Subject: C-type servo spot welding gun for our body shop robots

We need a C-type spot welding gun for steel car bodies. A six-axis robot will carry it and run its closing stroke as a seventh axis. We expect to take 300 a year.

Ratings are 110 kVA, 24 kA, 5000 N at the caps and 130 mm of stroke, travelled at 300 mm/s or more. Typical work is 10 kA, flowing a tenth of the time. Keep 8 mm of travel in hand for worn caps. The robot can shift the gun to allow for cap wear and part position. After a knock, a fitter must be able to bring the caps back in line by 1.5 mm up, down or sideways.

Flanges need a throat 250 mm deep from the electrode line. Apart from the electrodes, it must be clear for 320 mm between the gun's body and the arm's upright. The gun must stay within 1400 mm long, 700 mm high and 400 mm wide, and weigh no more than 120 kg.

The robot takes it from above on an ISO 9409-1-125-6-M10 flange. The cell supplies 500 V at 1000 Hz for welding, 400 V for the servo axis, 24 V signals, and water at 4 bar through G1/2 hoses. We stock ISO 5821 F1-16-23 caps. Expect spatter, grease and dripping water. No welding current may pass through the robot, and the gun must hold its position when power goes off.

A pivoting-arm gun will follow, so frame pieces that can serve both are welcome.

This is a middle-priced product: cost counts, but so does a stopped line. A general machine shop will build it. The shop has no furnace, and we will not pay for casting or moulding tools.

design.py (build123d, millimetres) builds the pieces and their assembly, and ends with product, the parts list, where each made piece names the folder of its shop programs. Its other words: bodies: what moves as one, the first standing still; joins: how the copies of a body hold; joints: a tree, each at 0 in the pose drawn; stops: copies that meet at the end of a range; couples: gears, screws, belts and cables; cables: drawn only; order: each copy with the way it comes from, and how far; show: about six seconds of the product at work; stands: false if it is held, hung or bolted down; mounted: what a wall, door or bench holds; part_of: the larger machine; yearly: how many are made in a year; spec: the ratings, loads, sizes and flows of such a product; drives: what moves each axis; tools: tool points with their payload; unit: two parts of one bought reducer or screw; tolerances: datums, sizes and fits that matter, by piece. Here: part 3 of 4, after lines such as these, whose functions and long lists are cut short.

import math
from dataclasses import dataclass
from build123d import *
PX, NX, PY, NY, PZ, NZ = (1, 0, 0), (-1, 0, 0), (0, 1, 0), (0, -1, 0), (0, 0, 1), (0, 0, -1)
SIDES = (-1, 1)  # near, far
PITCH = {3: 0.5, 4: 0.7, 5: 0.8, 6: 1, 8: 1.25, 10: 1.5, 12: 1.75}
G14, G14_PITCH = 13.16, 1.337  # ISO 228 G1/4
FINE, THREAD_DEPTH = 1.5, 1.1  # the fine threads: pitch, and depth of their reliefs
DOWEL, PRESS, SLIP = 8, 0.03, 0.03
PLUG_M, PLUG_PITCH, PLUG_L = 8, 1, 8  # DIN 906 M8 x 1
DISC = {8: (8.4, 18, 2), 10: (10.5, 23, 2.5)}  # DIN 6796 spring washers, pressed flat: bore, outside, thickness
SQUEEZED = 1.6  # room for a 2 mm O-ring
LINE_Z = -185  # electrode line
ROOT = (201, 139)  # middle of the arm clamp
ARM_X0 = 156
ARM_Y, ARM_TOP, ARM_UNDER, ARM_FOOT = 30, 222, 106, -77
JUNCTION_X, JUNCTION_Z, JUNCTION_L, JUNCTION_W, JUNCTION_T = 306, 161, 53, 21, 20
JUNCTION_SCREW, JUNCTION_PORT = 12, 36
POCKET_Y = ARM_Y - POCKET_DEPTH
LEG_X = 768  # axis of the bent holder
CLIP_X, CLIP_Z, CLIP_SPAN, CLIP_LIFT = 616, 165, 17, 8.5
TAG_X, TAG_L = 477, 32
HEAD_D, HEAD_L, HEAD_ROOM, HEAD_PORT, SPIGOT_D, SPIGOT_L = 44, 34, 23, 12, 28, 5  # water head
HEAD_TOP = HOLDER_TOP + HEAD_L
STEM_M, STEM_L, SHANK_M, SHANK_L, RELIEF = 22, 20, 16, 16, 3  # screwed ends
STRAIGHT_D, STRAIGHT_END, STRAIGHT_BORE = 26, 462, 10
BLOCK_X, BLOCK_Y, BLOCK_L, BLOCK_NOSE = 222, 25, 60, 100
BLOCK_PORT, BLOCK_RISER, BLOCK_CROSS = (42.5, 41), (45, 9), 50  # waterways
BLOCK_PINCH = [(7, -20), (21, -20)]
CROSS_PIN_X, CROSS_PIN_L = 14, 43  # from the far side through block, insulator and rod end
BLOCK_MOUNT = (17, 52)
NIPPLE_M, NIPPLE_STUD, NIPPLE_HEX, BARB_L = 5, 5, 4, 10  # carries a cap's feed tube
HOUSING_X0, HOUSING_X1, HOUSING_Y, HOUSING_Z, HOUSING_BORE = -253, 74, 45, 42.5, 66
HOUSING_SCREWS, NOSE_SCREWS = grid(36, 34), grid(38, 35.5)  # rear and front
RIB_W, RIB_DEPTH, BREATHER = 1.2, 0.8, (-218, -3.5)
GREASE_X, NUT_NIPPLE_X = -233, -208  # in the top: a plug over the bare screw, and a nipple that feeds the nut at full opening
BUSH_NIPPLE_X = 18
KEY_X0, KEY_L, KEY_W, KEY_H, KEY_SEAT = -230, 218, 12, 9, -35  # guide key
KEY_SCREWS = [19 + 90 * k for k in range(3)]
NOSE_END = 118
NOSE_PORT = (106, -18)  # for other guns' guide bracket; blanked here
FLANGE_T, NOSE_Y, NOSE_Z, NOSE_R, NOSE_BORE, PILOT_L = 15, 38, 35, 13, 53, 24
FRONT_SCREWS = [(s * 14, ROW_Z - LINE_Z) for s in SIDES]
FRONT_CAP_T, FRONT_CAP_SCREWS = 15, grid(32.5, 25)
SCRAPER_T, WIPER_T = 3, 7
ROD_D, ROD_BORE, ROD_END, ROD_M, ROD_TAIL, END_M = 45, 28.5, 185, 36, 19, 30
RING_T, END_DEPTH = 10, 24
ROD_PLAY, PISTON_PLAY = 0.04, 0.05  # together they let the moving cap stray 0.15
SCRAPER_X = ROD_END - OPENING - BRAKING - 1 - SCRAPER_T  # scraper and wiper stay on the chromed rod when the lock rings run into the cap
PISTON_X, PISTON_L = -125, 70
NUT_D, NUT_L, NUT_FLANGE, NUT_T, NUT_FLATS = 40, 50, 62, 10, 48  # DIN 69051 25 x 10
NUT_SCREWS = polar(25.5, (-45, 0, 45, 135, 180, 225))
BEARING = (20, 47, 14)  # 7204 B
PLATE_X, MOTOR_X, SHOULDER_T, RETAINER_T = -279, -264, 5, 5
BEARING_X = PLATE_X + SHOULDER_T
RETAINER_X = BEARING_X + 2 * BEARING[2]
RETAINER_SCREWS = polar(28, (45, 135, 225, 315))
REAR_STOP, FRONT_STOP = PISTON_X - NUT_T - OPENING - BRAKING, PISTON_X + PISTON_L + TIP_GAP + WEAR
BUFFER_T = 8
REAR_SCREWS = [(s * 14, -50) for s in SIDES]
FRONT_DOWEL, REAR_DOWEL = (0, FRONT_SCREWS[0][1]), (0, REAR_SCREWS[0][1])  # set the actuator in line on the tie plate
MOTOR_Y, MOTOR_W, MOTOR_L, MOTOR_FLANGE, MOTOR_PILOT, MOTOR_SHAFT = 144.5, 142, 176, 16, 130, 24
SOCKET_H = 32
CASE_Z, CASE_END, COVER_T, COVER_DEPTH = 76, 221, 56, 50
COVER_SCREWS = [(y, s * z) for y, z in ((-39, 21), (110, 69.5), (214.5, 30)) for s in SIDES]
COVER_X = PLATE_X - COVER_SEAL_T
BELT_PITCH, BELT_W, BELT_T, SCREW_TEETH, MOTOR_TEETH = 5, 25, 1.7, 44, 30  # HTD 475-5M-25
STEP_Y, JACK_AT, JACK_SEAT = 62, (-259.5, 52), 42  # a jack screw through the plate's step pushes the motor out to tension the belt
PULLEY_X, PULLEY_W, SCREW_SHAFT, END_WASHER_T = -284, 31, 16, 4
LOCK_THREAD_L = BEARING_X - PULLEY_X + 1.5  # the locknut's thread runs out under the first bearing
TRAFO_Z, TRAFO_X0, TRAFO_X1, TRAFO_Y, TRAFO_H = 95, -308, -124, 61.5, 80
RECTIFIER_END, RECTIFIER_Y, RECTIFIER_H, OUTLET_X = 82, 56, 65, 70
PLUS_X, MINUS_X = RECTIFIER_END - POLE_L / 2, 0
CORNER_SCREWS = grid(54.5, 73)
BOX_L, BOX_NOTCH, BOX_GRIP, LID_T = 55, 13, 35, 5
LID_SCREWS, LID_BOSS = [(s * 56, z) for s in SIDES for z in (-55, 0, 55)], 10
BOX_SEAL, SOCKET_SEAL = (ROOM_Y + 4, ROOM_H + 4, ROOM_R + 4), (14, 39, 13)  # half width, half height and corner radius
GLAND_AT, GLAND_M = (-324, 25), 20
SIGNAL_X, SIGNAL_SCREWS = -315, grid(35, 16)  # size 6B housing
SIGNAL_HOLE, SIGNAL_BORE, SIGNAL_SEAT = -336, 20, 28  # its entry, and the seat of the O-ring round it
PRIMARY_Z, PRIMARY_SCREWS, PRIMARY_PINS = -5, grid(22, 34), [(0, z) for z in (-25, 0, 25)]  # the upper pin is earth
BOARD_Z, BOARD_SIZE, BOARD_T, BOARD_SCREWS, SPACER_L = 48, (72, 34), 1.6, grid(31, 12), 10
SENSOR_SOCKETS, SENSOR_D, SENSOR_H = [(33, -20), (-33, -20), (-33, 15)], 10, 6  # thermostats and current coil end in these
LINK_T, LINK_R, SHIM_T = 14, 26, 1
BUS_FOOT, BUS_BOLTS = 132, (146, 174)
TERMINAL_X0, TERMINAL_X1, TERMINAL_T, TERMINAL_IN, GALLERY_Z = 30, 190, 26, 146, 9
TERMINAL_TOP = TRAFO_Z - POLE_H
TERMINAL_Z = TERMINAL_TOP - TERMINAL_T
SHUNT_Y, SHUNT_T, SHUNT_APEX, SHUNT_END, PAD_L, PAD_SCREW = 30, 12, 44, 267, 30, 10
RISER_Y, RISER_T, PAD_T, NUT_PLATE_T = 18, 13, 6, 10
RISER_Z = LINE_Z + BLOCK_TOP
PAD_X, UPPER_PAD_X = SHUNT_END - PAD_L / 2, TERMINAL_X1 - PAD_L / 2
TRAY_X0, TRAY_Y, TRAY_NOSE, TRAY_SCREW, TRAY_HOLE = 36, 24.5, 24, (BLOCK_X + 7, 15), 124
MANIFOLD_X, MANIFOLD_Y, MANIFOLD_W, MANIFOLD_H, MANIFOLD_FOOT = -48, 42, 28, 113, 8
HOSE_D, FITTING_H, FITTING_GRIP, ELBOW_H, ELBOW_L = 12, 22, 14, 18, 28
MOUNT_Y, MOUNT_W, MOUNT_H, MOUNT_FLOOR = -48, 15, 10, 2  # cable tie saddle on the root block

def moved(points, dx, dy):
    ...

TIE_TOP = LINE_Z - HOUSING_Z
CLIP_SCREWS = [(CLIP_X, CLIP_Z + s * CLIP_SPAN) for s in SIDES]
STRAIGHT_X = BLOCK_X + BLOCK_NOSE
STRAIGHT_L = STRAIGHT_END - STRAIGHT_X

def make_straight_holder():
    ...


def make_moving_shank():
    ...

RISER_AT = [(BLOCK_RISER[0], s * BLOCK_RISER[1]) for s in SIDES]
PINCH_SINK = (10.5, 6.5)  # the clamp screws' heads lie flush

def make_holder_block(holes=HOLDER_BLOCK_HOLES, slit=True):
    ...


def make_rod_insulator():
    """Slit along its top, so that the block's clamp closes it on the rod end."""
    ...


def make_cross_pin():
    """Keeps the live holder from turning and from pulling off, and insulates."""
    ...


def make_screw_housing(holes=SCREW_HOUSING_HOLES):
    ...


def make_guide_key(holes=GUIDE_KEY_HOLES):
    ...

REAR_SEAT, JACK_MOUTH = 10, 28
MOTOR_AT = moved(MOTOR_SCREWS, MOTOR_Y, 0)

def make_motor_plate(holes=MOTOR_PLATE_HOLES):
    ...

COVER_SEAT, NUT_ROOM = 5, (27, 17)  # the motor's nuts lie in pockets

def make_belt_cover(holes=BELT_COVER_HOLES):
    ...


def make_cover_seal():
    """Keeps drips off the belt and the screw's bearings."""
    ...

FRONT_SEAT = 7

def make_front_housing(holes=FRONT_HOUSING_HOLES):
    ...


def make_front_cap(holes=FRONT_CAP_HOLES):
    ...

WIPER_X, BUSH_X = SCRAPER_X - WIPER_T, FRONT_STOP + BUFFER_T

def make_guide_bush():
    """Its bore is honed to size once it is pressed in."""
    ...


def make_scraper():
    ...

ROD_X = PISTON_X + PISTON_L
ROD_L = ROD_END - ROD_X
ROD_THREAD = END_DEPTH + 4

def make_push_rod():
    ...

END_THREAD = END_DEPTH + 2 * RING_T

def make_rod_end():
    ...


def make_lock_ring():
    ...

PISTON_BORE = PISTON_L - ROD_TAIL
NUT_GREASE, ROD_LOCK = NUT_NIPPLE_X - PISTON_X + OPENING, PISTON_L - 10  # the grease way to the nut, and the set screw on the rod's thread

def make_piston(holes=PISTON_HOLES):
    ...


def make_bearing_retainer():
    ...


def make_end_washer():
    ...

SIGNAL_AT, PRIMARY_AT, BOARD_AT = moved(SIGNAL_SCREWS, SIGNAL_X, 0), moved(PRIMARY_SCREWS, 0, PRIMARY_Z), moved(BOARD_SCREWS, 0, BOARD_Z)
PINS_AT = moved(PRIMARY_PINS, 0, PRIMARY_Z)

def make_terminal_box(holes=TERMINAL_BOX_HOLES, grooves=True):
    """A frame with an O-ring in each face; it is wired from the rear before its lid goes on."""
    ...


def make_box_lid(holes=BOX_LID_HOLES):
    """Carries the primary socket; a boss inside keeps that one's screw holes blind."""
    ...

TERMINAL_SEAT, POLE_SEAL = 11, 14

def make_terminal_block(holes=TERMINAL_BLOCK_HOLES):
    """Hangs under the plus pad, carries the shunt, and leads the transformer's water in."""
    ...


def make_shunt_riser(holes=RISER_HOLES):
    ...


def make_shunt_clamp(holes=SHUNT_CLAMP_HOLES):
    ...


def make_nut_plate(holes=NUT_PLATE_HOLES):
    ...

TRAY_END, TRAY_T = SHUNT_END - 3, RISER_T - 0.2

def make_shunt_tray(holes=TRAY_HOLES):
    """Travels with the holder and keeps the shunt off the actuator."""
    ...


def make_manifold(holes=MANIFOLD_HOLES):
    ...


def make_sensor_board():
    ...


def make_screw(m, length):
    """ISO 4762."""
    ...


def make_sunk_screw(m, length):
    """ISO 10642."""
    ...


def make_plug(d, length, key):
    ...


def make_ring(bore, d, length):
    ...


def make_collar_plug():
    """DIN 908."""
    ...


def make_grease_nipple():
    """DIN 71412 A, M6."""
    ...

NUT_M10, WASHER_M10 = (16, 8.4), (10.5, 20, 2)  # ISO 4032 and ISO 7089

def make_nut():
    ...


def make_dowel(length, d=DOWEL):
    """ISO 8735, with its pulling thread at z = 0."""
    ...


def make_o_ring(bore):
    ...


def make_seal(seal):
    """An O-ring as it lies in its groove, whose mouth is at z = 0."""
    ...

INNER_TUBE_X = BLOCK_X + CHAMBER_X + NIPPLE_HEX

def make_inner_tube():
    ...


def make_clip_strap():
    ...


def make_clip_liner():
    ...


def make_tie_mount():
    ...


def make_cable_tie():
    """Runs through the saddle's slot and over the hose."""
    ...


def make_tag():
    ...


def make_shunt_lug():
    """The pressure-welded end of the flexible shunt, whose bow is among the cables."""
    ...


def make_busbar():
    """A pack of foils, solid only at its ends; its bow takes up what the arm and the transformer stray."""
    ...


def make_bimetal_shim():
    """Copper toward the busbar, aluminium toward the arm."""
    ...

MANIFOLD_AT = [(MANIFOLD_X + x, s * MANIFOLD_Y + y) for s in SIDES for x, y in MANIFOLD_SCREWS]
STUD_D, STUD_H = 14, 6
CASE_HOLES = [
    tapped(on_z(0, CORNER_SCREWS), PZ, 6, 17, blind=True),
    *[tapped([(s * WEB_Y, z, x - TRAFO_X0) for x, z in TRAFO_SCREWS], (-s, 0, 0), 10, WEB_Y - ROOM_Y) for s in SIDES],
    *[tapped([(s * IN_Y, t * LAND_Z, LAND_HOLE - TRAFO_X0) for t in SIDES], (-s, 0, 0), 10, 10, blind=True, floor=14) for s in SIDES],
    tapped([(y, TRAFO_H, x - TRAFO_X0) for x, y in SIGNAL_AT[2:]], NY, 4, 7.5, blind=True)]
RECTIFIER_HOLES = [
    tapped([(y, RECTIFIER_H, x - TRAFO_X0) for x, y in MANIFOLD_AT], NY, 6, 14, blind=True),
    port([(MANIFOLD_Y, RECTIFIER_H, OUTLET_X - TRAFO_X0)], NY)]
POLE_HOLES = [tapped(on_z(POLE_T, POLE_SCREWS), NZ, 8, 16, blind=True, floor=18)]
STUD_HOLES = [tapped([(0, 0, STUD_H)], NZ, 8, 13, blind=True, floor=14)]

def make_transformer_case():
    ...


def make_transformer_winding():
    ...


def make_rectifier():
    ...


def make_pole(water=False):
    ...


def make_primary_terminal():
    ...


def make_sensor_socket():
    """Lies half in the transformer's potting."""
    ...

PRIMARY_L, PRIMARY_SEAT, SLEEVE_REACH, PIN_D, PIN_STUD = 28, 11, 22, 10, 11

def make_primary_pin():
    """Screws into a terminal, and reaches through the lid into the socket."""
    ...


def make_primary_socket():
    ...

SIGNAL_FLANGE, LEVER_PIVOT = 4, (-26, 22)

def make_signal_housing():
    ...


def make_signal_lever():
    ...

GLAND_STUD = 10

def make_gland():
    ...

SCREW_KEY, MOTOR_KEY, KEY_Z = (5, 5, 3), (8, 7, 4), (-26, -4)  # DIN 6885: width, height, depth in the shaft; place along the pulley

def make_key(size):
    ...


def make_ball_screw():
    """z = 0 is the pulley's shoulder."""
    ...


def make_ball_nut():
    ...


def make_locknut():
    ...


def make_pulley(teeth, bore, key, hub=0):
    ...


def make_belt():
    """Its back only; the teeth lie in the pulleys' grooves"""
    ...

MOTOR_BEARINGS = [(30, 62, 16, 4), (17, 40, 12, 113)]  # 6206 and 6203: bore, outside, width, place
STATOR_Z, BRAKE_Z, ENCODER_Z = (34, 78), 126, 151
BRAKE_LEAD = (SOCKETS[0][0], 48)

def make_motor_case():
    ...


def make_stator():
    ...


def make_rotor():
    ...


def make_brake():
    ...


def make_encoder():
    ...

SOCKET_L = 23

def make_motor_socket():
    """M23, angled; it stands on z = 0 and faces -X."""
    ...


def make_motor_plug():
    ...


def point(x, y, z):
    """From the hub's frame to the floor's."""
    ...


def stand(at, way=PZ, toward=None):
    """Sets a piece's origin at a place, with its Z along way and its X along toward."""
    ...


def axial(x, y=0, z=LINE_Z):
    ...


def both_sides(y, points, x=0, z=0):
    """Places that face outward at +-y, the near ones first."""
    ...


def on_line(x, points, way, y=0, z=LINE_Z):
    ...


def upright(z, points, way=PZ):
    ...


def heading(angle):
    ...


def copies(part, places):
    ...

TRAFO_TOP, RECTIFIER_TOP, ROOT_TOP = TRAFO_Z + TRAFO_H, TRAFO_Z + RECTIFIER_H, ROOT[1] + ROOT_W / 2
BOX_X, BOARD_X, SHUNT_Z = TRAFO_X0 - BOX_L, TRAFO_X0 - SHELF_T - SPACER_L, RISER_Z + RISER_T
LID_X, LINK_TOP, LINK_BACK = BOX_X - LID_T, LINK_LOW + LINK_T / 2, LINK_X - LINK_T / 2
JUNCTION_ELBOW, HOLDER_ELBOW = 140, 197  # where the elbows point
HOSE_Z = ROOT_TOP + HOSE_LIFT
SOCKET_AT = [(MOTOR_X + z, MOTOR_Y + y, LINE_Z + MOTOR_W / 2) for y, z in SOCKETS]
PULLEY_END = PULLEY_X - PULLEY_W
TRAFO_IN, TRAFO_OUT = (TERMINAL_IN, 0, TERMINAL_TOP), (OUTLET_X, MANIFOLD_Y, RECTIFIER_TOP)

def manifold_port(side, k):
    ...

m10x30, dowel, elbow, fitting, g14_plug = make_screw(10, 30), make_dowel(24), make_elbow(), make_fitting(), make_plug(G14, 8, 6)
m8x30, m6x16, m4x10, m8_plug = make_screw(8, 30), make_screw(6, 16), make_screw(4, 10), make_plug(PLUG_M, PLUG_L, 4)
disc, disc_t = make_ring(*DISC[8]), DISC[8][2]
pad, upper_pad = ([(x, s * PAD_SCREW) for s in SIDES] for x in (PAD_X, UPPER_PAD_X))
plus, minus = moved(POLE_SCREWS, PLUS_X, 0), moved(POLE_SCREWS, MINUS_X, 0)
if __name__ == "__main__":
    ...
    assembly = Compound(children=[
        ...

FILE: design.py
        *copies(make_clip_strap(), both_sides(POCKET_Y, [(CLIP_X, CLIP_Z)])),  # Clip strap
        *copies(make_clip_liner(), both_sides(POCKET_Y, [(CLIP_X, CLIP_Z)])),  # Clip liner
        *copies(make_screw(5, 10), both_sides(POCKET_Y + 1, CLIP_SCREWS)),  # Clip screw
        stand((TAG_X, -8, ARM_UNDER), NZ) * make_tag(),  # Tag-1
        *copies(make_tie_mount(), [stand((ROOT[0], MOUNT_Y, ROOT_TOP)), stand((BLOCK_X + BLOCK_MOUNT[0], -BLOCK_Y, LINE_Z + BLOCK_MOUNT[1]), NY, heading(-30))]),  # Tie mount
        *copies(m4x10, [stand((ROOT[0], MOUNT_Y, ROOT_TOP + MOUNT_FLOOR)), stand((BLOCK_X + BLOCK_MOUNT[0], -BLOCK_Y - MOUNT_FLOOR, LINE_Z + BLOCK_MOUNT[1]), NY)]),  # Mount screw
        stand((ROOT[0], MOUNT_Y, ROOT_TOP)) * make_cable_tie(),  # Cable tie-1

        axial(HOUSING_X0) * make_screw_housing(),  # Screw housing-1
        stand((KEY_X0, 0, LINE_Z + KEY_SEAT)) * make_guide_key(),  # Guide key-1
        *copies(make_screw(5, 16), upright(TIE_TOP, [(KEY_X0 + x, 0) for x in KEY_SCREWS], NZ)),  # Key screw
        stand((BREATHER[0], -HOUSING_Y, LINE_Z + BREATHER[1]), NY) * m8_plug,  # Breather-1
        stand((GREASE_X, 0, LINE_Z + HOUSING_Z)) * make_collar_plug(),  # Grease plug-1
        *copies(make_grease_nipple(), upright(LINE_Z + HOUSING_Z, [(NUT_NIPPLE_X, 0), (BUSH_NIPPLE_X, 0)])),  # Grease nipple
        axial(PLATE_X) * make_motor_plate(),  # Motor plate-1
        *copies(m8x30, on_line(PLATE_X + REAR_SEAT, HOUSING_SCREWS + REAR_SCREWS, NX)),  # Rear screw
        *copies(make_dowel(40), on_line(PLATE_X, [REAR_DOWEL], NX)),  # Rear dowel
        *copies(make_ring(29.2, BEARING[1], BEARING[2]), [axial(BEARING_X + k * BEARING[2]) for k in range(2)]),  # Thrust outer ring
        *copies(make_ring(BEARING[0], 29, BEARING[2]), [axial(BEARING_X + k * BEARING[2]) for k in range(2)]),  # Thrust inner ring
        axial(RETAINER_X) * make_bearing_retainer(),  # Bearing retainer-1
        *copies(make_sunk_screw(4, 12), on_line(RETAINER_X + RETAINER_T, RETAINER_SCREWS, PX)),  # Retainer screw
        axial(RETAINER_X + RETAINER_T) * make_ring(27, 39, REAR_STOP - RETAINER_X - RETAINER_T),  # Rear buffer-1
        axial(PULLEY_X) * make_ball_screw(),  # Ball screw-1
        axial(BEARING_X - 6) * make_locknut(),  # Locknut-1
        axial(PISTON_X) * make_ball_nut(),  # Ball nut-1
        *copies(make_screw(6, 20), on_line(PISTON_X - NUT_T, NUT_SCREWS, NX)),  # Nut screw
        axial(PISTON_X) * make_piston(),  # Piston-1
        axial(ROD_X) * make_push_rod(),  # Push rod-1
        stand((PISTON_X + ROD_LOCK, 0, LINE_Z + ROD_M / 2 + 12)) * make_plug(6, 12, 3),  # Rod lock-1
        stand((ROD_END - END_DEPTH, 0, LINE_Z), PX, PZ) * make_rod_end(),  # Rod end-1
        *copies(make_lock_ring(), [axial(ROD_END + k * RING_T) for k in range(2)]),  # Lock ring
        axial(HOUSING_X1) * make_front_housing(),  # Front housing-1
        *copies(make_screw(6, 20), on_line(HOUSING_X1 + FLANGE_T - FRONT_SEAT, NOSE_SCREWS, PX)),  # Front screw
        *copies(m10x30, on_line(HOUSING_X1 + FLANGE_T, FRONT_SCREWS, PX)),  # Front foot screw
        *copies(make_dowel(30), on_line(HOUSING_X1 + FLANGE_T, [FRONT_DOWEL], PX)),  # Front dowel

        stand((NOSE_PORT[0], -NOSE_Y, LINE_Z + NOSE_PORT[1]), NY) * make_plug(5, 6, 2.5),  # Nose plug-1
        axial(BUSH_X) * make_guide_bush(),  # Guide bush-1
        axial(FRONT_STOP) * make_ring(47, 63, BUFFER_T),  # Front buffer-1
        axial(WIPER_X) * make_ring(ROD_D - ROD_PLAY, NOSE_BORE, WIPER_T),  # Wiper-1
        axial(SCRAPER_X) * make_scraper(),  # Scraper-1
        axial(NOSE_END) * make_front_cap(),  # Front cap-1
        *copies(make_screw(5, 25), on_line(NOSE_END + FRONT_CAP_T, FRONT_CAP_SCREWS, PX)),  # Cap screw

        axial(MOTOR_X, MOTOR_Y) * make_motor_case(),  # Motor case-1
        axial(MOTOR_X, MOTOR_Y) * make_stator(),  # Motor stator-1
        axial(MOTOR_X, MOTOR_Y) * make_rotor(),  # Motor rotor-1
        axial(MOTOR_X + MOTOR_BEARINGS[0][3], MOTOR_Y) * make_ring(MOTOR_BEARINGS[0][0] + 0.04, *MOTOR_BEARINGS[0][1:3]),  # Motor front bearing-1
        axial(MOTOR_X + MOTOR_BEARINGS[1][3], MOTOR_Y) * make_ring(MOTOR_BEARINGS[1][0] + 0.04, *MOTOR_BEARINGS[1][1:3]),  # Motor rear bearing-1
        axial(MOTOR_X + BRAKE_Z, MOTOR_Y) * make_brake(),  # Motor brake-1
        axial(MOTOR_X + ENCODER_Z, MOTOR_Y) * make_encoder(),  # Motor encoder-1
        *copies(make_motor_socket(), [stand(at) for at in SOCKET_AT]),  # Motor socket
        *copies(make_motor_plug(), [stand((x - SOCKET_L, y, z + SOCKET_H), NX) for x, y, z in SOCKET_AT]),  # Motor plug
        *copies(make_screw(10, 45), on_line(MOTOR_X + MOTOR_FLANGE, MOTOR_AT, PX)),  # Motor screw
        *copies(make_ring(*WASHER_M10), on_line(PLATE_X, MOTOR_AT, NX)),  # Motor washer
        *copies(make_nut(), on_line(PLATE_X - WASHER_M10[2], MOTOR_AT, NX)),  # Motor nut
        stand((JACK_AT[0], MOTOR_Y - MOTOR_W / 2 - 30, LINE_Z + JACK_AT[1]), NY) * make_plug(6, 30, 3),  # Jack screw-1
        axial(PULLEY_X) * make_pulley(SCREW_TEETH, SCREW_SHAFT, SCREW_KEY),  # Screw pulley-1
        axial(PULLEY_X, MOTOR_Y) * make_pulley(MOTOR_TEETH, MOTOR_SHAFT, MOTOR_KEY, MOTOR_X - PULLEY_X),  # Motor pulley-1
        axial(PULLEY_X, 0, LINE_Z + SCREW_SHAFT / 2 - SCREW_KEY[2]) * make_key(SCREW_KEY),  # Screw key-1
        axial(PULLEY_X, MOTOR_Y, LINE_Z + MOTOR_SHAFT / 2 - MOTOR_KEY[2]) * make_key(MOTOR_KEY),  # Motor key-1
        *copies(make_end_washer(), on_line(PULLEY_END, [(0, 0), (MOTOR_Y, 0)], NX)),  # End washer
        *copies(m6x16, on_line(PULLEY_END - END_WASHER_T, [(0, 0), (MOTOR_Y, 0)], NX)),  # Pulley screw
        axial(PULLEY_X - PULLEY_W / 2) * make_belt(),  # Belt-1
        axial(COVER_X) * make_cover_seal(),  # Cover seal-1
        axial(COVER_X) * make_belt_cover(),  # Belt cover-1
        *copies(make_screw(5, 60), on_line(COVER_X - COVER_T + COVER_SEAT, COVER_SCREWS, NX)),  # Cover screw

        axial(BLOCK_X) * make_rod_insulator(),  # Rod insulator-1
        stand((BLOCK_X, 0, LINE_Z)) * make_holder_block(),  # Holder block-1
        stand((BLOCK_X + CROSS_PIN_X, BLOCK_Y, LINE_Z), PY) * make_cross_pin(),  # Cross pin-1
        *copies(make_screw(6, 35), both_sides(BLOCK_Y - PINCH_SINK[1], BLOCK_PINCH, BLOCK_X, LINE_Z)[2:]),  # Block screw
        *copies(m8_plug, [*upright(RISER_Z - 0.5, moved(RISER_AT, BLOCK_X, 0)), stand((BLOCK_X + BLOCK_CROSS, -BLOCK_Y, LINE_Z), NY)]),  # Block plug
        *copies(elbow, [stand((BLOCK_X + BLOCK_PORT[0], s * BLOCK_Y, LINE_Z + BLOCK_PORT[1]), (0, s, 0), heading(HOLDER_ELBOW)) for s in SIDES]),  # Holder elbow
        axial(INNER_TUBE_X) * make_inner_tube(),  # Inner tube-1
        axial(STRAIGHT_X) * make_straight_holder(),  # Straight holder-1
        axial(STRAIGHT_END - SHANK_L - SQUEEZED / 2) * make_o_ring(10),  # Shank O-ring-1
        axial(STRAIGHT_END) * make_moving_shank(),  # Moving shank-1
        stand((0, 0, RISER_Z)) * make_shunt_tray(),  # Shunt tray-1
        *copies(make_sunk_screw(5, 25), upright(RISER_Z + TRAY_T, [(TRAY_SCREW[0], s * TRAY_SCREW[1]) for s in SIDES])),  # Tray screw
        stand((PAD_X, 0, RISER_Z)) * make_shunt_riser(),  # Shunt riser-1
        *copies(make_shunt_lug(), [stand((UPPER_PAD_X, 0, TERMINAL_Z - SHUNT_T)), stand((PAD_X, 0, SHUNT_Z))]),  # Shunt lug
        stand((PAD_X, 0, SHUNT_Z + SHUNT_T)) * make_shunt_clamp(),  # Shunt clamp-1
        *copies(make_sunk_screw(8, 45), upright(SHUNT_Z + SHUNT_T + PAD_T, pad)),  # Shunt screw
        stand((UPPER_PAD_X, 0, TERMINAL_Z - SHUNT_T - NUT_PLATE_T)) * make_nut_plate(),  # Nut plate-1
        *copies(disc, upright(TERMINAL_TOP, upper_pad)),  # Terminal washer
        *copies(make_screw(8, 50), upright(TERMINAL_TOP + disc_t, upper_pad)),  # Terminal screw
        stand((0, 0, TERMINAL_Z)) * make_terminal_block(),  # Terminal block-1
        stand((PLUS_X, 0, TERMINAL_TOP - SQUEEZED / 2)) * make_o_ring(POLE_SEAL - 4),  # Pad O-ring-1
        *copies(disc, upright(TERMINAL_Z + TERMINAL_SEAT, plus, NZ)),  # Cathode washer
        *copies(m8x30, upright(TERMINAL_Z + TERMINAL_SEAT - disc_t, plus, NZ)),  # Cathode screw
        stand(TRAFO_IN) * fitting,  # Terminal fitting-1
        stand((TERMINAL_X0, 0, TERMINAL_Z + GALLERY_Z), NX) * g14_plug,  # Gallery plug-1

        axial(TRAFO_X0, 0, TRAFO_Z) * make_transformer_case(),  # Transformer case-1
        axial(TRAFO_X0, 0, TRAFO_Z) * make_transformer_winding(),  # Transformer winding-1
        axial(TRAFO_X0, 0, TRAFO_Z) * make_rectifier(),  # Rectifier-1
        stand((PLUS_X, 0, TRAFO_Z - RECTIFIER_H), NZ) * make_pole(water=True),  # Plus pad-1
        stand((MINUS_X, 0, RECTIFIER_TOP)) * make_pole(),  # Minus pad-1
        *copies(make_primary_terminal(), on_line(TRAFO_X0, PINS_AT, NX, z=TRAFO_Z)),  # Primary terminal
        *copies(make_sensor_socket(), on_line(TRAFO_X0, SENSOR_SOCKETS, NX, z=TRAFO_Z)),  # Sensor socket
        stand(TRAFO_OUT, PZ, NX) * elbow,  # Outlet elbow-1
        stand((0, 0, 0)) * make_busbar(),  # Busbar-1
        *copies(disc, upright(LINK_TOP, minus)),  # Busbar washer
        *copies(m8x30, upright(LINK_TOP + disc_t, minus)),  # Busbar screw
        axial(ARM_X0 - SHIM_T, 0, 0) * make_bimetal_shim(),  # Bimetal shim-1
        *copies(make_ring(*DISC[10]), [stand((LINK_BACK, 0, z), NX) for z in BUS_BOLTS]),  # Bolt washer
        *copies(make_screw(10, 40), [stand((LINK_BACK - DISC[10][2], 0, z), NX) for z in BUS_BOLTS]),  # Busbar bolt
        *copies(make_primary_pin(), on_line(TRAFO_X0 - STUD_H, PINS_AT, NX, z=TRAFO_Z)),  # Primary pin
        axial(TRAFO_X0, 0, TRAFO_Z) * make_terminal_box(),  # Terminal box-1
        *copies(make_seal(BOX_SEAL), [axial(TRAFO_X0, 0, TRAFO_Z), stand((BOX_X, 0, TRAFO_Z), NX)]),  # Box seal
        *copies(make_screw(6, 50), on_line(TRAFO_X0 - BOX_GRIP, CORNER_SCREWS, NX, z=TRAFO_Z)),  # Box screw
        axial(BOX_X, 0, TRAFO_Z) * make_box_lid(),  # Box lid-1
        *copies(make_sunk_screw(4, 12), on_line(LID_X, LID_SCREWS, NX, z=TRAFO_Z)),  # Lid screw
        axial(LID_X, 0, TRAFO_Z + PRIMARY_Z) * make_primary_socket(),  # Primary socket-1
        axial(LID_X, 0, TRAFO_Z + PRIMARY_Z) * make_seal(SOCKET_SEAL),  # Socket seal-1
        *copies(make_screw(5, 25), on_line(LID_X - PRIMARY_L + PRIMARY_SEAT, PRIMARY_AT, NX, z=TRAFO_Z)),  # Socket screw
        *copies(make_ring(3.2, 6, SPACER_L), on_line(BOARD_X, BOARD_AT, PX, z=TRAFO_Z)),  # Board spacer
        stand((BOARD_X, 0, TRAFO_Z + BOARD_Z), NX, NY) * make_sensor_board(),  # Sensor board-1
        *copies(make_screw(3, 16), on_line(BOARD_X - BOARD_T, BOARD_AT, NX, z=TRAFO_Z)),  # Board screw
        stand((SIGNAL_X, 0, TRAFO_TOP)) * make_signal_housing(),  # Signal housing-1
        stand((SIGNAL_X, 0, TRAFO_TOP)) * make_signal_lever(),  # Signal lever-1
        stand((SIGNAL_HOLE, 0, TRAFO_TOP + SQUEEZED / 2)) * make_o_ring(SIGNAL_SEAT - 4),  # Signal O-ring-1
        *copies(m4x10, upright(TRAFO_TOP + SIGNAL_FLANGE, SIGNAL_AT)),  # Signal screw
        stand((*GLAND_AT, TRAFO_Z - TRAFO_H), NZ) * make_gland(),  # Gland-1
        *copies(make_manifold(), upright(RECTIFIER_TOP, [(MANIFOLD_X, s * MANIFOLD_Y) for s in SIDES])),  # Manifold
        *copies(make_screw(6, 20), upright(RECTIFIER_TOP + MANIFOLD_FOOT, MANIFOLD_AT)),  # Manifold screw
        *copies(g14_plug, upright(RECTIFIER_TOP + MANIFOLD_H, [(MANIFOLD_X, s * MANIFOLD_Y) for s in SIDES])),  # Manifold plug
        *copies(fitting, [stand(manifold_port(s, k), PX) for s in SIDES for k in range(3)]),  # Manifold fitting
    ])


# ================================================================ product
ALU, COPPER, BRASS, STEEL, LAMINATE = "aluminium 6061-T6", "copper", "brass C360", "steel C45", "phenolic laminate"
# Screws and the rod's threads take threadlocker, and the welding current's joints contact grease; neither is listed
BLUE, BLACK = "#0c356e paint", "blackened steel"
MOTOR = "servo motor 400 V 2 kW 3000 rpm 6.4 N m, flange 142, with 24 V brake, absolute encoder and thermistor"
BALL_SCREW = "ball screw 25 x 10 DIN 69051 with flanged nut, radial grease hole and machined end"
THRUST = "angular contact ball bearing 7204 B"
TRANSFORMER = ("sealed welding transformer with rectifier, ISO 22829, 160 x 125: 500 V 1000 Hz, 110 kVA, 24 kA, water 6 l/min, with earthed screen and secondary, "
               "thermostats on winding and diodes, and current coil")
CLIP, SIGNAL = "rubber-lined saddle clip 12", "sealed connector housing size 6B with bottom entry, 24 V insert and locking lever"


def thread(male, d, pitch, z0, z1):
    return {"male": male, "d": d, "pitch": pitch, "from": [0, 0, z0], "to": [0, 0, z1]}


def threads_of(holes):
    """The tapped holes of a bought piece."""
    return [{"male": False, "d": h.d, "pitch": h.pitch, "from": list(at), "to": list(Vector(*at) + Vector(*h.way) * h.depth)} for h in holes if h.kind == "tapped" for at in h.at]


def made(names, material, finish):
    return {name: {"folder": name.lower().replace(" ", "_"), "material": material, "finish": finish} for name in names.split(", ")}


def standard(names, size, finish=BLACK):
    return {name: {"bought": size, "finish": finish} for name in names.split(", ")}


def bought(names, title, material, finish, grams=None, **more):
    return {name: {"bought": title, "material": material, "finish": finish, **({"grams": grams} if grams else {}), **more} for name in names.split(", ")}


G14_STUD, PLUG_STUD = [thread(True, G14, G14_PITCH, 0, -8)], [thread(True, PLUG_M, PLUG_PITCH, 0, -PLUG_L)]
PIECES = {
    **made("Side plate, Strap, Wrist plate, Root block, Root cap, Tie plate, Motor plate, Belt cover, Front housing, Front cap", ALU, "aluminium"),
    **made("Guard", ALU, "#aeb0b5 anodised"),
    **made("Clamp plate", ALU, "#b5aaa0 anodised"),
    **made("Arm", ALU, "aluminium"),
    **made("Screw housing", "aluminium 6063-T6", "aluminium"),
    **made("Terminal box, Box lid", ALU, BLUE),
    **made("Root liner, Bolt sleeve, Cross pin", LAMINATE, "#b5aaa0 plastic"),
    **made("Shunt tray", LAMINATE, "#cdb592 plastic"),
    **made("Rod insulator", LAMINATE, "#2f6aa8 plastic"),
    **made("Holder sleeve", COPPER, "silver"),
    **made("Bent holder, Water head, Fixed shank, Straight holder, Moving shank, Shunt riser, Terminal block", COPPER, "copper"),
    **made("Holder block, Junction block, Manifold, Lock ring, Scraper", BRASS, "brass"),
    **made("Piston, Guide bush", "phosphor bronze", "bronze"),
    **made("Push rod", STEEL, "chrome"),
    **made("Rod end, Shunt clamp, Nut plate, Bearing retainer, End washer", STEEL, "zinc steel"),
    **made("Guide key", "alloy steel 42CrMo4", BLACK),
    **made("Sensor board", "FR4", "green plastic"),
    **standard("Guard screw, Leg screw, Transformer screw, Hub screw, Front foot screw", "ISO4762 M10x30"),
    **standard("Foot screw, Motor screw", "ISO4762 M10x45"),
    **standard("Motor washer", "ISO7089 M10", "zinc steel"),
    **standard("Motor nut", "ISO4032 M10", "zinc steel"),
    **standard("Busbar bolt", "ISO4762 M10x40"),
    **standard("Wrist screw", "ISO4762 M12x30", "zinc steel"),
    **standard("Clamp screw", "ISO4762 M12x55", "zinc steel"),
    **standard("Clamp washer", "ISO7089 M12", "zinc steel"),
    **standard("Sunk clamp screw", "ISO10642 M12x50"),
    **standard("Root bolt", "ISO4762 M12x150"),
    **standard("Pinch screw", "ISO4762 M8x45", "zinc steel"),
    **standard("Terminal screw", "ISO4762 M8x50", "zinc steel"),
    **standard("Cathode screw, Busbar screw", "ISO4762 M8x30", "zinc steel"),
    **standard("Rear screw", "ISO4762 M8x30"),
    **standard("Shunt screw", "ISO10642 M8x45"),
    **standard("Box screw", "ISO4762 M6x50", "zinc steel"),
    **standard("Block screw", "ISO4762 M6x35"),
    **standard("Junction screw", "ISO4762 M6x25"),
    **standard("Nut screw, Front screw, Manifold screw", "ISO4762 M6x20"),
    **standard("Pulley screw", "ISO4762 M6x16"),
    **standard("Jack screw", "ISO4026 M6x30"),
    **standard("Rod lock", "ISO4026 M6x12"),
    **standard("Nose plug", "ISO4026 M5x6", "zinc steel"),
    **standard("Cover screw", "ISO4762 M5x60"),
    **standard("Socket screw, Cap screw", "ISO4762 M5x25"),
    **standard("Key screw", "ISO4762 M5x16"),
    **standard("Clip screw", "ISO4762 M5x10"),
    **standard("Tray screw", "ISO10642 M5x25"),
    **standard("Retainer screw, Lid screw", "ISO10642 M4x12"),
    **standard("Head screw", "ISO4762 M4x45", "stainless steel"),
    **standard("Signal screw", "ISO4762 M4x10", "zinc steel"),
    **standard("Mount screw", "ISO4762 M4x10"),
    **standard("Board screw", "ISO4762 M3x16", "zinc steel"),
    **bought("Stem O-ring", "ORING 16x2", "rubber EPDM", "black rubber"),
    **bought("Shank O-ring, Pad O-ring", "ORING 10x2", "rubber EPDM", "black rubber"),
    **bought("Head O-ring, Signal O-ring", "ORING 24x2", "rubber EPDM", "black rubber"),
    **bought("Box seal", "O-ring 142 x 2.5", "rubber EPDM", "black rubber"),
    **bought("Socket seal", "O-ring 58 x 2.5", "rubber EPDM", "black rubber"),
    **bought("Leg dowel, Hub dowel, Wrist dowel", "dowel pin ISO 8735 8 m6 x 24, hardened", "steel", "steel"),
    **bought("Guard dowel, Front dowel", "dowel pin ISO 8735 8 m6 x 30, hardened", "steel", "steel"),
    **bought("Foot dowel, Root dowel, Rear dowel", "dowel pin ISO 8735 8 m6 x 40, hardened", "steel", "steel"),
    **bought("Flange pin", "dowel pin ISO 8735 10 m6 x 24, hardened", "steel", "steel"),
    **bought("Holder dowel", "dowel pin ISO 8735 6 m6 x 16, hardened", "steel", "steel"),
    **bought("Terminal washer, Cathode washer, Busbar washer", "conical spring washer DIN 6796 8", "spring steel", "zinc steel"),
    **bought("Bolt washer", "conical spring washer DIN 6796 10", "spring steel", "zinc steel"),
    **bought("Block plug, Head plug", "sealing plug DIN 906 M8 x 1", "brass", "nickel", threads=PLUG_STUD),
    **bought("Grease plug", "screw plug DIN 908 M8 x 1", "steel", "zinc steel", threads=PLUG_STUD),
    **bought("Breather", "sintered breather plug M8 x 1", "sintered bronze", "bronze", threads=PLUG_STUD),
    **bought("Grease nipple", "grease nipple DIN 71412 A M6", "steel", "zinc steel", threads=[thread(True, 6, PITCH[6], 0, -5.5)]),
    **bought("Gallery plug, Manifold plug", "sealing plug DIN 906 G1/4", "brass", "brass", threads=G14_STUD),
    **bought("Head fitting, Junction fitting, Terminal fitting, Manifold fitting", "push-on hose tail G1/4 with ferrule, 17 across flats, for 12 mm hose", "brass", "nickel", threads=G14_STUD),
    **bought("Junction elbow, Holder elbow, Outlet elbow", "push-on swivel elbow G1/4 with ferrule, for 12 mm hose", "brass", "nickel", threads=G14_STUD),
    **bought("Tube nipple", "barbed nipple M5 for tube of 4 mm bore", "brass", "nickel", threads=[thread(True, NIPPLE_M, PITCH[NIPPLE_M], 0, -NIPPLE_STUD)]),
    **bought("Inner tube, Feed tube", "PTFE hose 5 x 4, cut to length", "PTFE", "white plastic", flexible=True),
    **bought("Clip strap", CLIP, "stainless steel 304", "stainless steel"),
    **bought("Clip liner", CLIP, "rubber EPDM", "black rubber"),
    **bought("Tie mount", "screw-on cable tie saddle M4", "PA6", "#c9c6b8 plastic"),
    **bought("Cable tie", "cable tie 4.6 mm", "PA6", "#c9c6b8 plastic"),
    **bought("Tag", "passive identity tag", "PA6", "grey plastic"),
    **bought("Electrode cap", "electrode cap ISO 5821 F1-16-23, CuCrZr", "copper", "copper"),
    **bought("Shunt lug", "welded end of a flexible copper shunt 60 x 12", "copper", "copper"),
    **bought("Busbar", "laminated copper link 56 x 14, foils 0.2, with welded and silver-plated ends", "copper", "copper"),
    **bought("Bimetal shim", "copper-clad aluminium contact shim, 1 mm", "aluminium", "aluminium"),
    **bought("Thrust outer ring, Thrust inner ring", THRUST, "bearing steel 100Cr6", "steel", 55),
    **bought("Ball screw", BALL_SCREW, "steel", "steel", 950, threads=[thread(True, 20, 1, 0, LOCK_THREAD_L), thread(False, 6, 1, 0.5 - PULLEY_W, 16.5 - PULLEY_W)]),
    **bought("Ball nut", BALL_SCREW, "steel", "steel", 430),
    **bought("Locknut", "locknut KM4 M20 x 1, self-locking", "steel", "steel", threads=[thread(False, 20, 1, 0, 6)]),
    **bought("Rear buffer", "polyurethane buffer ring 27 x 39 x 12, 50 Shore D", "TPU", "#c87a1e plastic"),
    **bought("Front buffer", "polyurethane buffer ring 47 x 63 x 8", "TPU", "#c87a1e plastic"),
    **bought("Wiper", "rod wiper seal 45 x 53 x 7", "rubber NBR", "black rubber"),
    **bought("Motor case", MOTOR, "aluminium", "black paint", 2700),
    **bought("Motor stator", MOTOR, "steel", "copper", 2900),
    **bought("Motor rotor", MOTOR, "steel", "steel", 2000, threads=[thread(False, 6, 1, PULLEY_END + 1 - MOTOR_X, PULLEY_END + 17 - MOTOR_X)]),
    **bought("Motor front bearing", MOTOR, "steel", "steel", 200),
    **bought("Motor rear bearing", MOTOR, "steel", "steel", 65),
    **bought("Motor brake", MOTOR, "steel", BLACK, 700),
    **bought("Motor encoder", MOTOR, "aluminium", "grey plastic", 80),
    **bought("Motor socket", MOTOR, "zinc", "black paint", 70, threads=[{"male": True, "d": 23, "pitch": 1, "from": [-SOCKET_L, 0, SOCKET_H], "to": [-SOCKET_L - 9, 0, SOCKET_H]}]),
    **bought("Motor plug", "keyed circular plug M23, 630 V 28 A", "brass", "nickel", 130, threads=[thread(False, 23, 1, 0, 10)]),
    **bought("Screw pulley", "timing pulley HTD 5M, 44 teeth, keyed bore 16", "aluminium", "aluminium"),
    **bought("Motor pulley", "timing pulley HTD 5M, 30 teeth, flanged, keyed bore 24", "steel", "steel"),
    **bought("Screw key", "parallel key DIN 6885 B 5 x 5 x 22", "steel", "steel"),
    **bought("Motor key", "parallel key DIN 6885 B 8 x 7 x 22", "steel", "steel"),
    **bought("Belt", "timing belt HTD 475-5M-25", "rubber CR", "black rubber", 45),
    **bought("Cover seal", "flat gasket of 1 mm rubber sheet, cut to the belt cover's rim", "rubber NBR", "black rubber"),
    **bought("Transformer case", TRANSFORMER, "aluminium", BLUE, 3500, threads=threads_of(CASE_HOLES)),
    **bought("Transformer winding", TRANSFORMER, "bakelite", "black plastic", 11500),
    **bought("Rectifier", TRANSFORMER, "bakelite", "#1c1c1c plastic", 7000, threads=threads_of(RECTIFIER_HOLES)),
    **bought("Plus pad, Minus pad", TRANSFORMER, "copper", "copper", 470, threads=threads_of(POLE_HOLES)),
    **bought("Primary terminal", TRANSFORMER, "brass", "brass", 20, threads=threads_of(STUD_HOLES)),
    **bought("Sensor socket", "keyed socket M8, three poles, 24 V; the transformer's maker pots it in", "PA6", "grey plastic"),
    **bought("Primary socket", "keyed primary socket with pin seals, two poles and earth, 690 V 220 A", "PA6-GF30 V0", "#262626 plastic", 220),
    **bought("Primary pin", "silver-plated contact pin 8 mm with M8 stud, 220 A", "copper", "silver", threads=[thread(True, 8, PITCH[8], 0, -PIN_STUD)]),
    **bought("Signal housing", SIGNAL, "aluminium", "#55565a paint", 140),
    **bought("Signal lever", SIGNAL, "PC", "#b4b4b4 plastic", 20),
    **bought("Gland", "plugged cable gland on an M20 x 1.5 enlarger", "PA6", "#e6e6ea plastic", 40, threads=[thread(True, GLAND_M, FINE, 0, -GLAND_STUD)]),
    **bought("Board spacer", "nylon spacer 3.2 x 6 x 10", "PA6", "white plastic"),
}
for name, threads in {
        "Bent holder": [{"male": False, "d": STEM_M, "pitch": FINE, "from": [0, 0, 0], "to": [STEM_L - 1.5, 0, 0]}],
        "Holder block": [{"male": False, "d": STEM_M, "pitch": FINE, "from": [BLOCK_NOSE, 0, 0], "to": [BLOCK_NOSE - STEM_L + 1.5, 0, 0]}],
        "Fixed shank": [thread(True, STEM_M, FINE, 3 - STEM_L, -RELIEF)],
        "Straight holder": [thread(True, STEM_M, FINE, 3 - STEM_L, -RELIEF), thread(False, SHANK_M, FINE, STRAIGHT_L, STRAIGHT_L - SHANK_L + 1.5)],
        "Moving shank": [thread(True, SHANK_M, FINE, 3 - SHANK_L, -RELIEF)],
        "Push rod": [thread(True, ROD_M, FINE, -ROD_TAIL, -RELIEF), thread(False, END_M, FINE, ROD_L, ROD_L - ROD_THREAD)],
        "Piston": [thread(False, ROD_M, FINE, PISTON_L, PISTON_BORE)],
        "Rod end": [thread(True, END_M, FINE, 0, END_THREAD)],
        "Lock ring": [thread(False, END_M, FINE, 0, RING_T)]}.items():
    PIECES[name]["threads"] = threads


def each(name, last, first=1):
    return [f"{name}-{k}" for k in range(first, last + 1)]


def ones(names):
    return [name if name[-1].isdigit() else name + "-1" for name in names.split(", ")]


def put(names, way, travel=60):
    return {"put": ones(names) if isinstance(names, str) else names, "from": way, "travel": travel}


def pair(name, count=1, travel=60, way=PY):
    """The near copies from the near side, then the far ones from the far side."""
    return [put(each(name, count), [-v for v in way], travel), put(each(name, 2 * count, count + 1), way, travel)]


def group(name, first, *steps):
    return {"group": name, "steps": [{"put": ones(first)}, *steps]}


def bring(name, way, travel):
    return {"put": ["@" + name], "from": way, "travel": travel}


def lead(d, finish, corners, radius=0, slide=0):
    """A hose or wire along straights and bends, with one radius or one for each; its last corners, as many as slide, travel with the moving holder."""
    radii = radius if isinstance(radius, tuple) else [radius or 3.3 * d] * len(corners)
    ends = [Vector(*c) for c in corners]
    ways = [(b - a).normalized() for a, b in zip(ends, ends[1:])]
    spots = [(0, ends[0], ways[0])]
    for k, (corner, into, out) in enumerate(zip(ends[1:], ways, ways[1:]), 1):
        reach = radii[k - 1] * math.tan(math.radians(into.get_angle(out)) / 2)
        spots += [(k, corner - into * reach, into), (k, corner + out * reach, out)]
    spots.append((len(ends) - 1, ends[-1], ways[-1]))
    kept = [spot for k, spot in enumerate(spots) if k == 0 or (spot[1] - spots[k - 1][1]).length > d / 2 or k == len(spots) - 1]
    return {"d": d, "finish": finish, "through": [["slide" if k >= len(ends) - slide else "frame", point(*at), list(way)] for k, at, way in kept]}


def ahead(at, way, length):
    return tuple(Vector(*at) + Vector(*way) * length)


GREEN, RED, AZURE, WIRE, EARTH = "#11594a rubber", "#a3201c rubber", "#1c5c9c rubber", "black rubber", "green and yellow rubber"
SEATED = FITTING_H - FITTING_GRIP + 1  # where a hose ends in its fitting


def from_manifold(side, k):
    return ahead(manifold_port(side, k), PX, SEATED)


def into_elbow(at, angle, run):
    return [ahead(at, heading(angle), run), ahead(at, heading(angle), ELBOW_L - FITTING_GRIP + 1)]


def arm_hoses(s, k, inward, finish):
    start, pocket_y = from_manifold(s, k), POCKET_Y + JUNCTION_T / 2
    elbow_at = (JUNCTION_X + JUNCTION_PORT, s * (POCKET_Y + JUNCTION_T + ELBOW_H), JUNCTION_Z)
    over, clip_y = (s * -MOUNT_Y, HOSE_Z), s * (POCKET_Y + CLIP_LIFT)
    return [lead(HOSE_D, finish, [start, ahead(start, PX, 30), (ahead(start, PX, 92)[0], s * inward, start[2]), (ROOT[0] - 25, *over), (ROOT[0] + 40, *over),
                                  *into_elbow(elbow_at, JUNCTION_ELBOW, 76)], 90),
            lead(HOSE_D, finish, [(JUNCTION_X + JUNCTION_L + SEATED, s * pocket_y, JUNCTION_Z), (420, s * pocket_y, JUNCTION_Z), (520, clip_y, CLIP_Z), (718, clip_y, CLIP_Z),
                                  (LEG_X, s * 29, 116), (LEG_X, s * HEAD_PORT, 76), (LEG_X, s * HEAD_PORT, HEAD_TOP + SEATED)], (400, 400, 100, 45, 45))]


def moving_hose(s, k, down, loop_x, finish):
    """Comes down beside the rectifier, and loops with the shunt to the moving holder."""
    start, y = from_manifold(s, k), s * 53
    elbow_at = (BLOCK_X + BLOCK_PORT[0], s * (BLOCK_Y + ELBOW_H), LINE_Z + BLOCK_PORT[1])
    hose = lead(HOSE_D, finish, [start, ahead(start, PX, 40), *down, (loop_x, y, -48), (loop_x, y, -130), (76, y, -148)], 42)
    hose["through"] += lead(HOSE_D, finish, into_elbow(elbow_at, HOLDER_ELBOW, 36), slide=2)["through"]
    return hose


def shunt_strand(y):
    upper, lower, bow = TERMINAL_Z - SHUNT_T / 2, SHUNT_Z + SHUNT_T / 2, SHUNT_APEX + SHUNT_T / 2
    return lead(SHUNT_T, "copper", [(TERMINAL_X1 - PAD_L, y, upper), (bow, y, upper), (bow, y, lower), (SHUNT_END - PAD_L, y, lower)], (upper - lower) / 2, 1)


BOARD_SOCKETS = {"J1": (0, 8), "J2": (-21, -6), "J3": (21, -6), "J4": (0, -8)}  # signal cable, thermostats, current coil


def on_board(socket, x=BOARD_X - BOARD_T):
    u, v = BOARD_SOCKETS[socket]
    return (x, -u, TRAFO_Z + BOARD_Z + v)


def sensor_lead(socket, at, loop):
    """From a socket on the transformer to one on the board; it loops toward the lid, with slack for its plugs."""
    y, z = at
    return lead(2.5, WIRE, [(TRAFO_X0 - SENSOR_H + 4, y, TRAFO_Z + z), (TRAFO_X0 - loop, y, TRAFO_Z + z), on_board(socket, TRAFO_X0 - loop), on_board(socket)])

# Supply rails. The inverter, the weld timer and the servo amplifier stand in the cell's cabinets; their cables end at the gun's connectors.
#   Weld primary, from the inverter behind its breaker: 500 V, 1000 Hz, 480 A at 24 kA. The socket's two lower pins screw into the transformer's terminals.
#   Earth: the upper pin, of the same size, screws into the terminal that the transformer's case, screen and secondary are bonded to.
#     Box, lid and side plates meet the case on bare faces.
#   Weld secondary: 10 V DC, 24 kA. Plus pad, terminal block, shunt, moving cap; fixed cap, arm, shim, busbar, minus pad.
#     110 kVA is the transformer's rating at 50% duty. The weld timer holds the gun to 3.5 kA r.m.s. (10 kA for 12% of the time): 4.9 A/mm2 in the shunt.
#   Motor, from the robot's seventh amplifier: 3 x 400 V, 4.5 A, 14 A peak. Rear M23 plug and socket, lead to the stator; its earth pin is wired to the case.
#     The amplifier holds the squeeze to 5000 N, and trips on overload or on the motor's thermistor.
#   Brake, from the amplifier's brake output: 24 V, 0.8 A, through the same plug. Encoder and thermistor: 5 V, 0.2 A, through the front M23 plug.
#   Signals, from the weld timer: 24 V, 20 mA. Latching connector, sensor board J1; the winding's and the diodes' thermostats in series on J2 and J3, current coil on J4.
#   The cell's two-channel stop takes the amplifier's torque off, drops the brake and blocks the inverter; an open thermostat or the cell's flow switch inhibits welding.
# Water: the near manifold feeds the fixed cap, the moving cap and the transformer in parallel; the far one takes the returns.
#   The transformer's water passes the terminal block, enters through the plus pad and leaves by the elbow on the rectifier.
CABLES = [
    *arm_hoses(-1, 2, MANIFOLD_Y, GREEN), *arm_hoses(1, 1, 36, RED),
    moving_hose(-1, 0, [(104, -48, 200), (104, -48, -12)], 50, GREEN),
    moving_hose(1, 2, [(70, 44, 270), (131, 55, 270), (131, 55, 5)], 36, RED),
    *[shunt_strand((k - 2) * SHUNT_T) for k in range(5)],
    lead(HOSE_D, AZURE, [from_manifold(-1, 1), (20, *manifold_port(-1, 1)[1:]), (98, -35, 234), (106, -35, 100), ahead(TRAFO_IN, PZ, 44), ahead(TRAFO_IN, PZ, SEATED)]),
    lead(HOSE_D, RED, [from_manifold(1, 0), ahead(manifold_port(1, 0), PX, 34), *into_elbow(ahead(TRAFO_OUT, PZ, ELBOW_H), 180, 40)], 37),
    lead(4, "grey rubber", [(SIGNAL_HOLE - 5, 0, TRAFO_TOP + 16), on_board("J1", SIGNAL_HOLE - 5), on_board("J1")]),
    *map(sensor_lead, ("J2", "J3", "J4"), SENSOR_SOCKETS, (42, 42, 36)),
    lead(5, "orange rubber", [ahead(SOCKET_AT[0], PZ, 12), ahead(SOCKET_AT[0], NZ, 21)]),
    lead(2.5, EARTH, [ahead(ahead(SOCKET_AT[0], NX, 4.5), PZ, 12), ahead(SOCKET_AT[0], NX, 4.5), ahead(ahead(SOCKET_AT[0], NX, 7), NZ, 6)]),
    lead(2.5, WIRE, [ahead(ahead(SOCKET_AT[0], PX, 4.5), PZ, 12), (SOCKET_AT[0][0] + 4.5, SOCKET_AT[0][1], LINE_Z + BRAKE_LEAD[1] + 6), (MOTOR_X + 108, SOCKET_AT[0][1], LINE_Z + BRAKE_LEAD[1]),
                     (MOTOR_X + BRAKE_Z + 10, SOCKET_AT[0][1], LINE_Z + BRAKE_LEAD[1]), (MOTOR_X + BRAKE_Z + 10, SOCKET_AT[0][1], LINE_Z + 39)]),
    lead(3, "grey rubber", [ahead(SOCKET_AT[1], PZ, 12), ahead(SOCKET_AT[1], NZ, 19), (MOTOR_X + ENCODER_Z + 9, SOCKET_AT[1][1], LINE_Z + 40), (MOTOR_X + ENCODER_Z + 9, SOCKET_AT[1][1], LINE_Z + 13)]),
]

MOTOR_PARTS = "Motor case, Motor stator, Motor rotor, Motor front bearing, Motor rear bearing, Motor brake, Motor encoder, Motor socket-1, Motor socket-2"
TRANSFORMER_PARTS = "Transformer case, Transformer winding, Rectifier, Plus pad, Minus pad, Primary terminal-1, Primary terminal-2, Primary terminal-3"
ORDER = [
    {"put": ["Motor plate-1"]},
    put("Thrust outer ring-1, Thrust inner ring-1", PX), put("Thrust outer ring-2, Thrust inner ring-2", PX),
    put("Bearing retainer", PX), put(each("Retainer screw", 4), PX), put("Rear buffer", PX),
    group("ram", "Piston", put("Push rod", PX), put("Rod lock", PZ), put("Ball screw, Ball nut", NX, 140), put(each("Nut screw", 6), NX, 40)),
    bring("ram", PX, 110), put("Locknut", NX),
    group("housing", "Screw housing", put("Guide key", NX, 250), put(each("Key screw", 3), NZ), put("Breather", NY), put(["Grease plug-1", *each("Grease nipple", 2)], PZ)),
    bring("housing", PX, 460), put(each("Rear screw", 4), NX),
    group("nose", "Front housing", put("Guide bush", NX), put("Front buffer", NX), put("Wiper", PX), put("Scraper", PX), put("Front cap", PX), put(each("Cap screw", 4), PX), put("Nose plug", NY)),
    bring("nose", PX, 220), put(each("Front screw", 4), PX),
    put("Tie plate", NZ), put("Front dowel", PX), put("Rear dowel", NX), put(each("Front foot screw", 2), PX), put(each("Rear screw", 6, 5), NX),
    put("Rod end", PX), put("Lock ring-1", PX, 90), put("Lock ring-2", PX, 90), put("Rod insulator", PX),
    group("holder", "Holder block", put(each("Block plug", 2), PZ), put("Block plug-3", NY), put("Tie mount-2", NY), put("Mount screw-2", NY), *pair("Holder elbow"),
          put("Tube nipple-2", PX), put("Inner tube", PX), put("Stem O-ring-2", PX, 250), put("Straight holder", PX, 240), put("Shank O-ring", PX, 100), put("Moving shank", PX, 100), put("Electrode cap-2", PX)),
    bring("holder", PX, 60), put("Cross pin", PY), put(each("Block screw", 2), PY),
    put("Shunt tray", PZ), put(each("Tray screw", 2), PZ), put("Shunt riser", PZ),
    *pair("Guard"), *pair("Guard dowel", 2), *pair("Guard screw", 3),
    put(MOTOR_PARTS, PX, 80), put(each("Motor screw", 4), PX), put(each("Motor washer", 4), NX), put(each("Motor nut", 4), NX), put(each("Motor plug", 2), NX, 20),
    put("Screw key", PZ, 15), put("Motor key", PZ, 15), put("Screw pulley, Motor pulley", NX),
    {"put": ["Belt-1"], "in_place": "wound"}, put("Jack screw", NY),  # the belt is slipped on with the motor slid inward; its nuts are tightened once it is jacked out
    put(each("End washer", 2), NX), put(each("Pulley screw", 2), NX), put("Cover seal", NX), put("Belt cover", NX), put(each("Cover screw", 6), NX),
    put("Side plate-2", PY), put(each("Foot dowel", 4, 3) + each("Leg dowel", 4, 3), PY), put(each("Foot screw", 6, 4) + each("Leg screw", 8, 5), PY), put("Root liner-2", NY),
    group("box", "Terminal box", put(each("Board spacer", 4), NX), put("Sensor board", NX), put(each("Board screw", 4), NX), put("Gland", NZ), put("Box seal-1", PX), put("Box seal-2", NX)),
    group("lid", "Box lid", put("Socket seal", NX), put("Primary socket", NX), put(each("Socket screw", 4), NX)),
    group("terminal", "Terminal block", put("Gallery plug", NX), put("Terminal fitting, Pad O-ring", PZ)),
    group("transformer", TRANSFORMER_PARTS, put(each("Sensor socket", 3), NX), put(each("Primary pin", 3), NX), bring("box", NX, 100), put(each("Box screw", 4), NX),
          put("Signal O-ring", PZ), put("Signal housing, Signal lever", PZ), put(each("Signal screw", 4), PZ), bring("lid", NX, 60), put(each("Lid screw", 6), NX),
          put(each("Manifold", 2), PZ), put(each("Manifold screw", 4) + each("Manifold plug", 2), PZ), put(each("Manifold fitting", 6), PX, 25), put("Outlet elbow", PZ),
          bring("terminal", NZ, 100), put(each("Cathode washer", 4), NZ), put(each("Cathode screw", 4), NZ),
          put("Shunt lug-1", NZ), put("Nut plate", NZ), put(each("Terminal washer", 2), PZ), put(each("Terminal screw", 2), PZ)),
    bring("transformer", NY, 150), put(each("Transformer screw", 4, 3), PY),
    put("Shunt lug-2", PZ, 30), put("Shunt clamp", PZ, 30), put(each("Shunt screw", 2), PZ),
    group("root", "Root block", put(each("Root dowel", 2), NZ)), bring("root", PZ, 140), put("Root liner-1", NY),
    put("Side plate-1", NY), put(each("Foot dowel", 2) + each("Leg dowel", 2), NY),
    put(each("Foot screw", 3) + each("Leg screw", 4) + each("Transformer screw", 2), NY),
    *pair("Bolt sleeve", 4), put("Root liner-3", NY), put("Root liner-4", PY), *pair("Clamp plate"), *pair("Clamp washer", 2), *pair("Clamp screw", 2), *pair("Sunk clamp screw", 2),
    put("Tie mount-1", PZ), put("Mount screw-1", PZ),
    group("head", "Water head", put("Head plug", NY), put("Tube nipple-1", NZ), put(each("Head fitting", 2), PZ)),
    group("fixed electrode", "Bent holder", put("Head O-ring", PZ), {"put": ["Feed tube-1"], "in_place": "threaded"}, bring("head", PZ, 40), put(each("Head screw", 2), PZ),
          put("Stem O-ring-1", NX, 120), put("Fixed shank", NX, 130), put("Electrode cap-1", NX)),
    group("near junction", "Junction block-1", put("Junction fitting-1", PX)), group("far junction", "Junction block-2", put("Junction fitting-2", PX)),
    group("arm", "Arm", put("Holder sleeve", NZ, 80), bring("fixed electrode", NZ, 160), put("Holder dowel", PY), put(each("Pinch screw", 3), PY),
          bring("near junction", NY, 60), bring("far junction", PY, 60), *pair("Junction screw"), *pair("Junction elbow"),
          put("Clip strap-1, Clip liner-1", NY), put("Clip strap-2, Clip liner-2", PY), *pair("Clip screw", 2), put("Tag", NZ),
          put("Bimetal shim", NX), put("Busbar", NX), put(each("Bolt washer", 2), NX), put(each("Busbar bolt", 2), NX)),
    bring("arm", PZ, 460), put("Root cap", PZ), put(each("Root bolt", 4), PZ, 160), put(each("Busbar washer", 4), PZ), put(each("Busbar screw", 4), PZ),
    *pair("Strap"), *pair("Hub dowel", 2), *pair("Hub screw", 6),
    put("Wrist plate", PZ), *pair("Wrist dowel", 2), *pair("Wrist screw", 3), put("Flange pin", PZ),
    {"put": ["Cable tie-1"], "in_place": "tied"},
]


def per_side(name, count, host, how):
    """Joins count copies on each side to that side's host."""
    return [[f"{name}-{side * count + k + 1}", host if host[-1].isdigit() else f"{host}-{side + 1}", how] for side in (0, 1) for k in range(count)]


JOINS = [
    *per_side("Guard dowel", 2, "Tie plate-1", "press"), *per_side("Foot dowel", 2, "Tie plate-1", "press"), *per_side("Leg dowel", 2, "Guard", "press"),
    *per_side("Hub dowel", 2, "Side plate", "press"), *per_side("Wrist dowel", 2, "Strap", "press"),
    *per_side("Root dowel", 1, "Root block-1", "press"), ["Front dowel-1", "Tie plate-1", "press"], ["Rear dowel-1", "Tie plate-1", "press"], ["Flange pin-1", "Wrist plate-1", "press"],
    ["Holder sleeve-1", "Arm-1", "clamp"], ["Bent holder-1", "Holder sleeve-1", "clamp"], ["Holder dowel-1", "Arm-1", "press"],
    ["Feed tube-1", "Tube nipple-1", "press"], ["Inner tube-1", "Tube nipple-2", "press"],
    ["Electrode cap-1", "Fixed shank-1", "press"], ["Electrode cap-2", "Moving shank-1", "press"],
    ["Rod insulator-1", "Holder block-1", "clamp"], ["Rod end-1", "Rod insulator-1", "clamp"], ["Cross pin-1", "Holder block-1", "press"],
    ["Guide bush-1", "Front housing-1", "press"], ["Wiper-1", "Front housing-1", "press"],
    ["Rear buffer-1", "Bearing retainer-1", "glue"], ["Front buffer-1", "Guide bush-1", "glue"], ["Tag-1", "Arm-1", "glue"], ["Cable tie-1", "Tie mount-1", "tie"],
    *[[socket, "Transformer winding-1", "glue"] for socket in each("Sensor socket", 3)],
]


def dowel_pattern(holes):
    """A piece's dowel holes, H7 on the reamer's size and placed so that any two pieces of a lot go together. Its datums are the face that they enter, and the first two."""
    rows = [h for h in holes if h.zone]
    features = [{"at": [round(v, 2) for v in ahead(at, h.way, h.depth / 2)], "d": h.d, "size": "H7", "position": h.zone} for h in rows for at in h.at]
    face = [round(v, 2) for v in ahead(rows[0].at[0], PX, DOWEL)]
    return {"general": "ISO 2768-mK", "datums": [face, features[0]["at"], features[1]["at"]], "features": features}
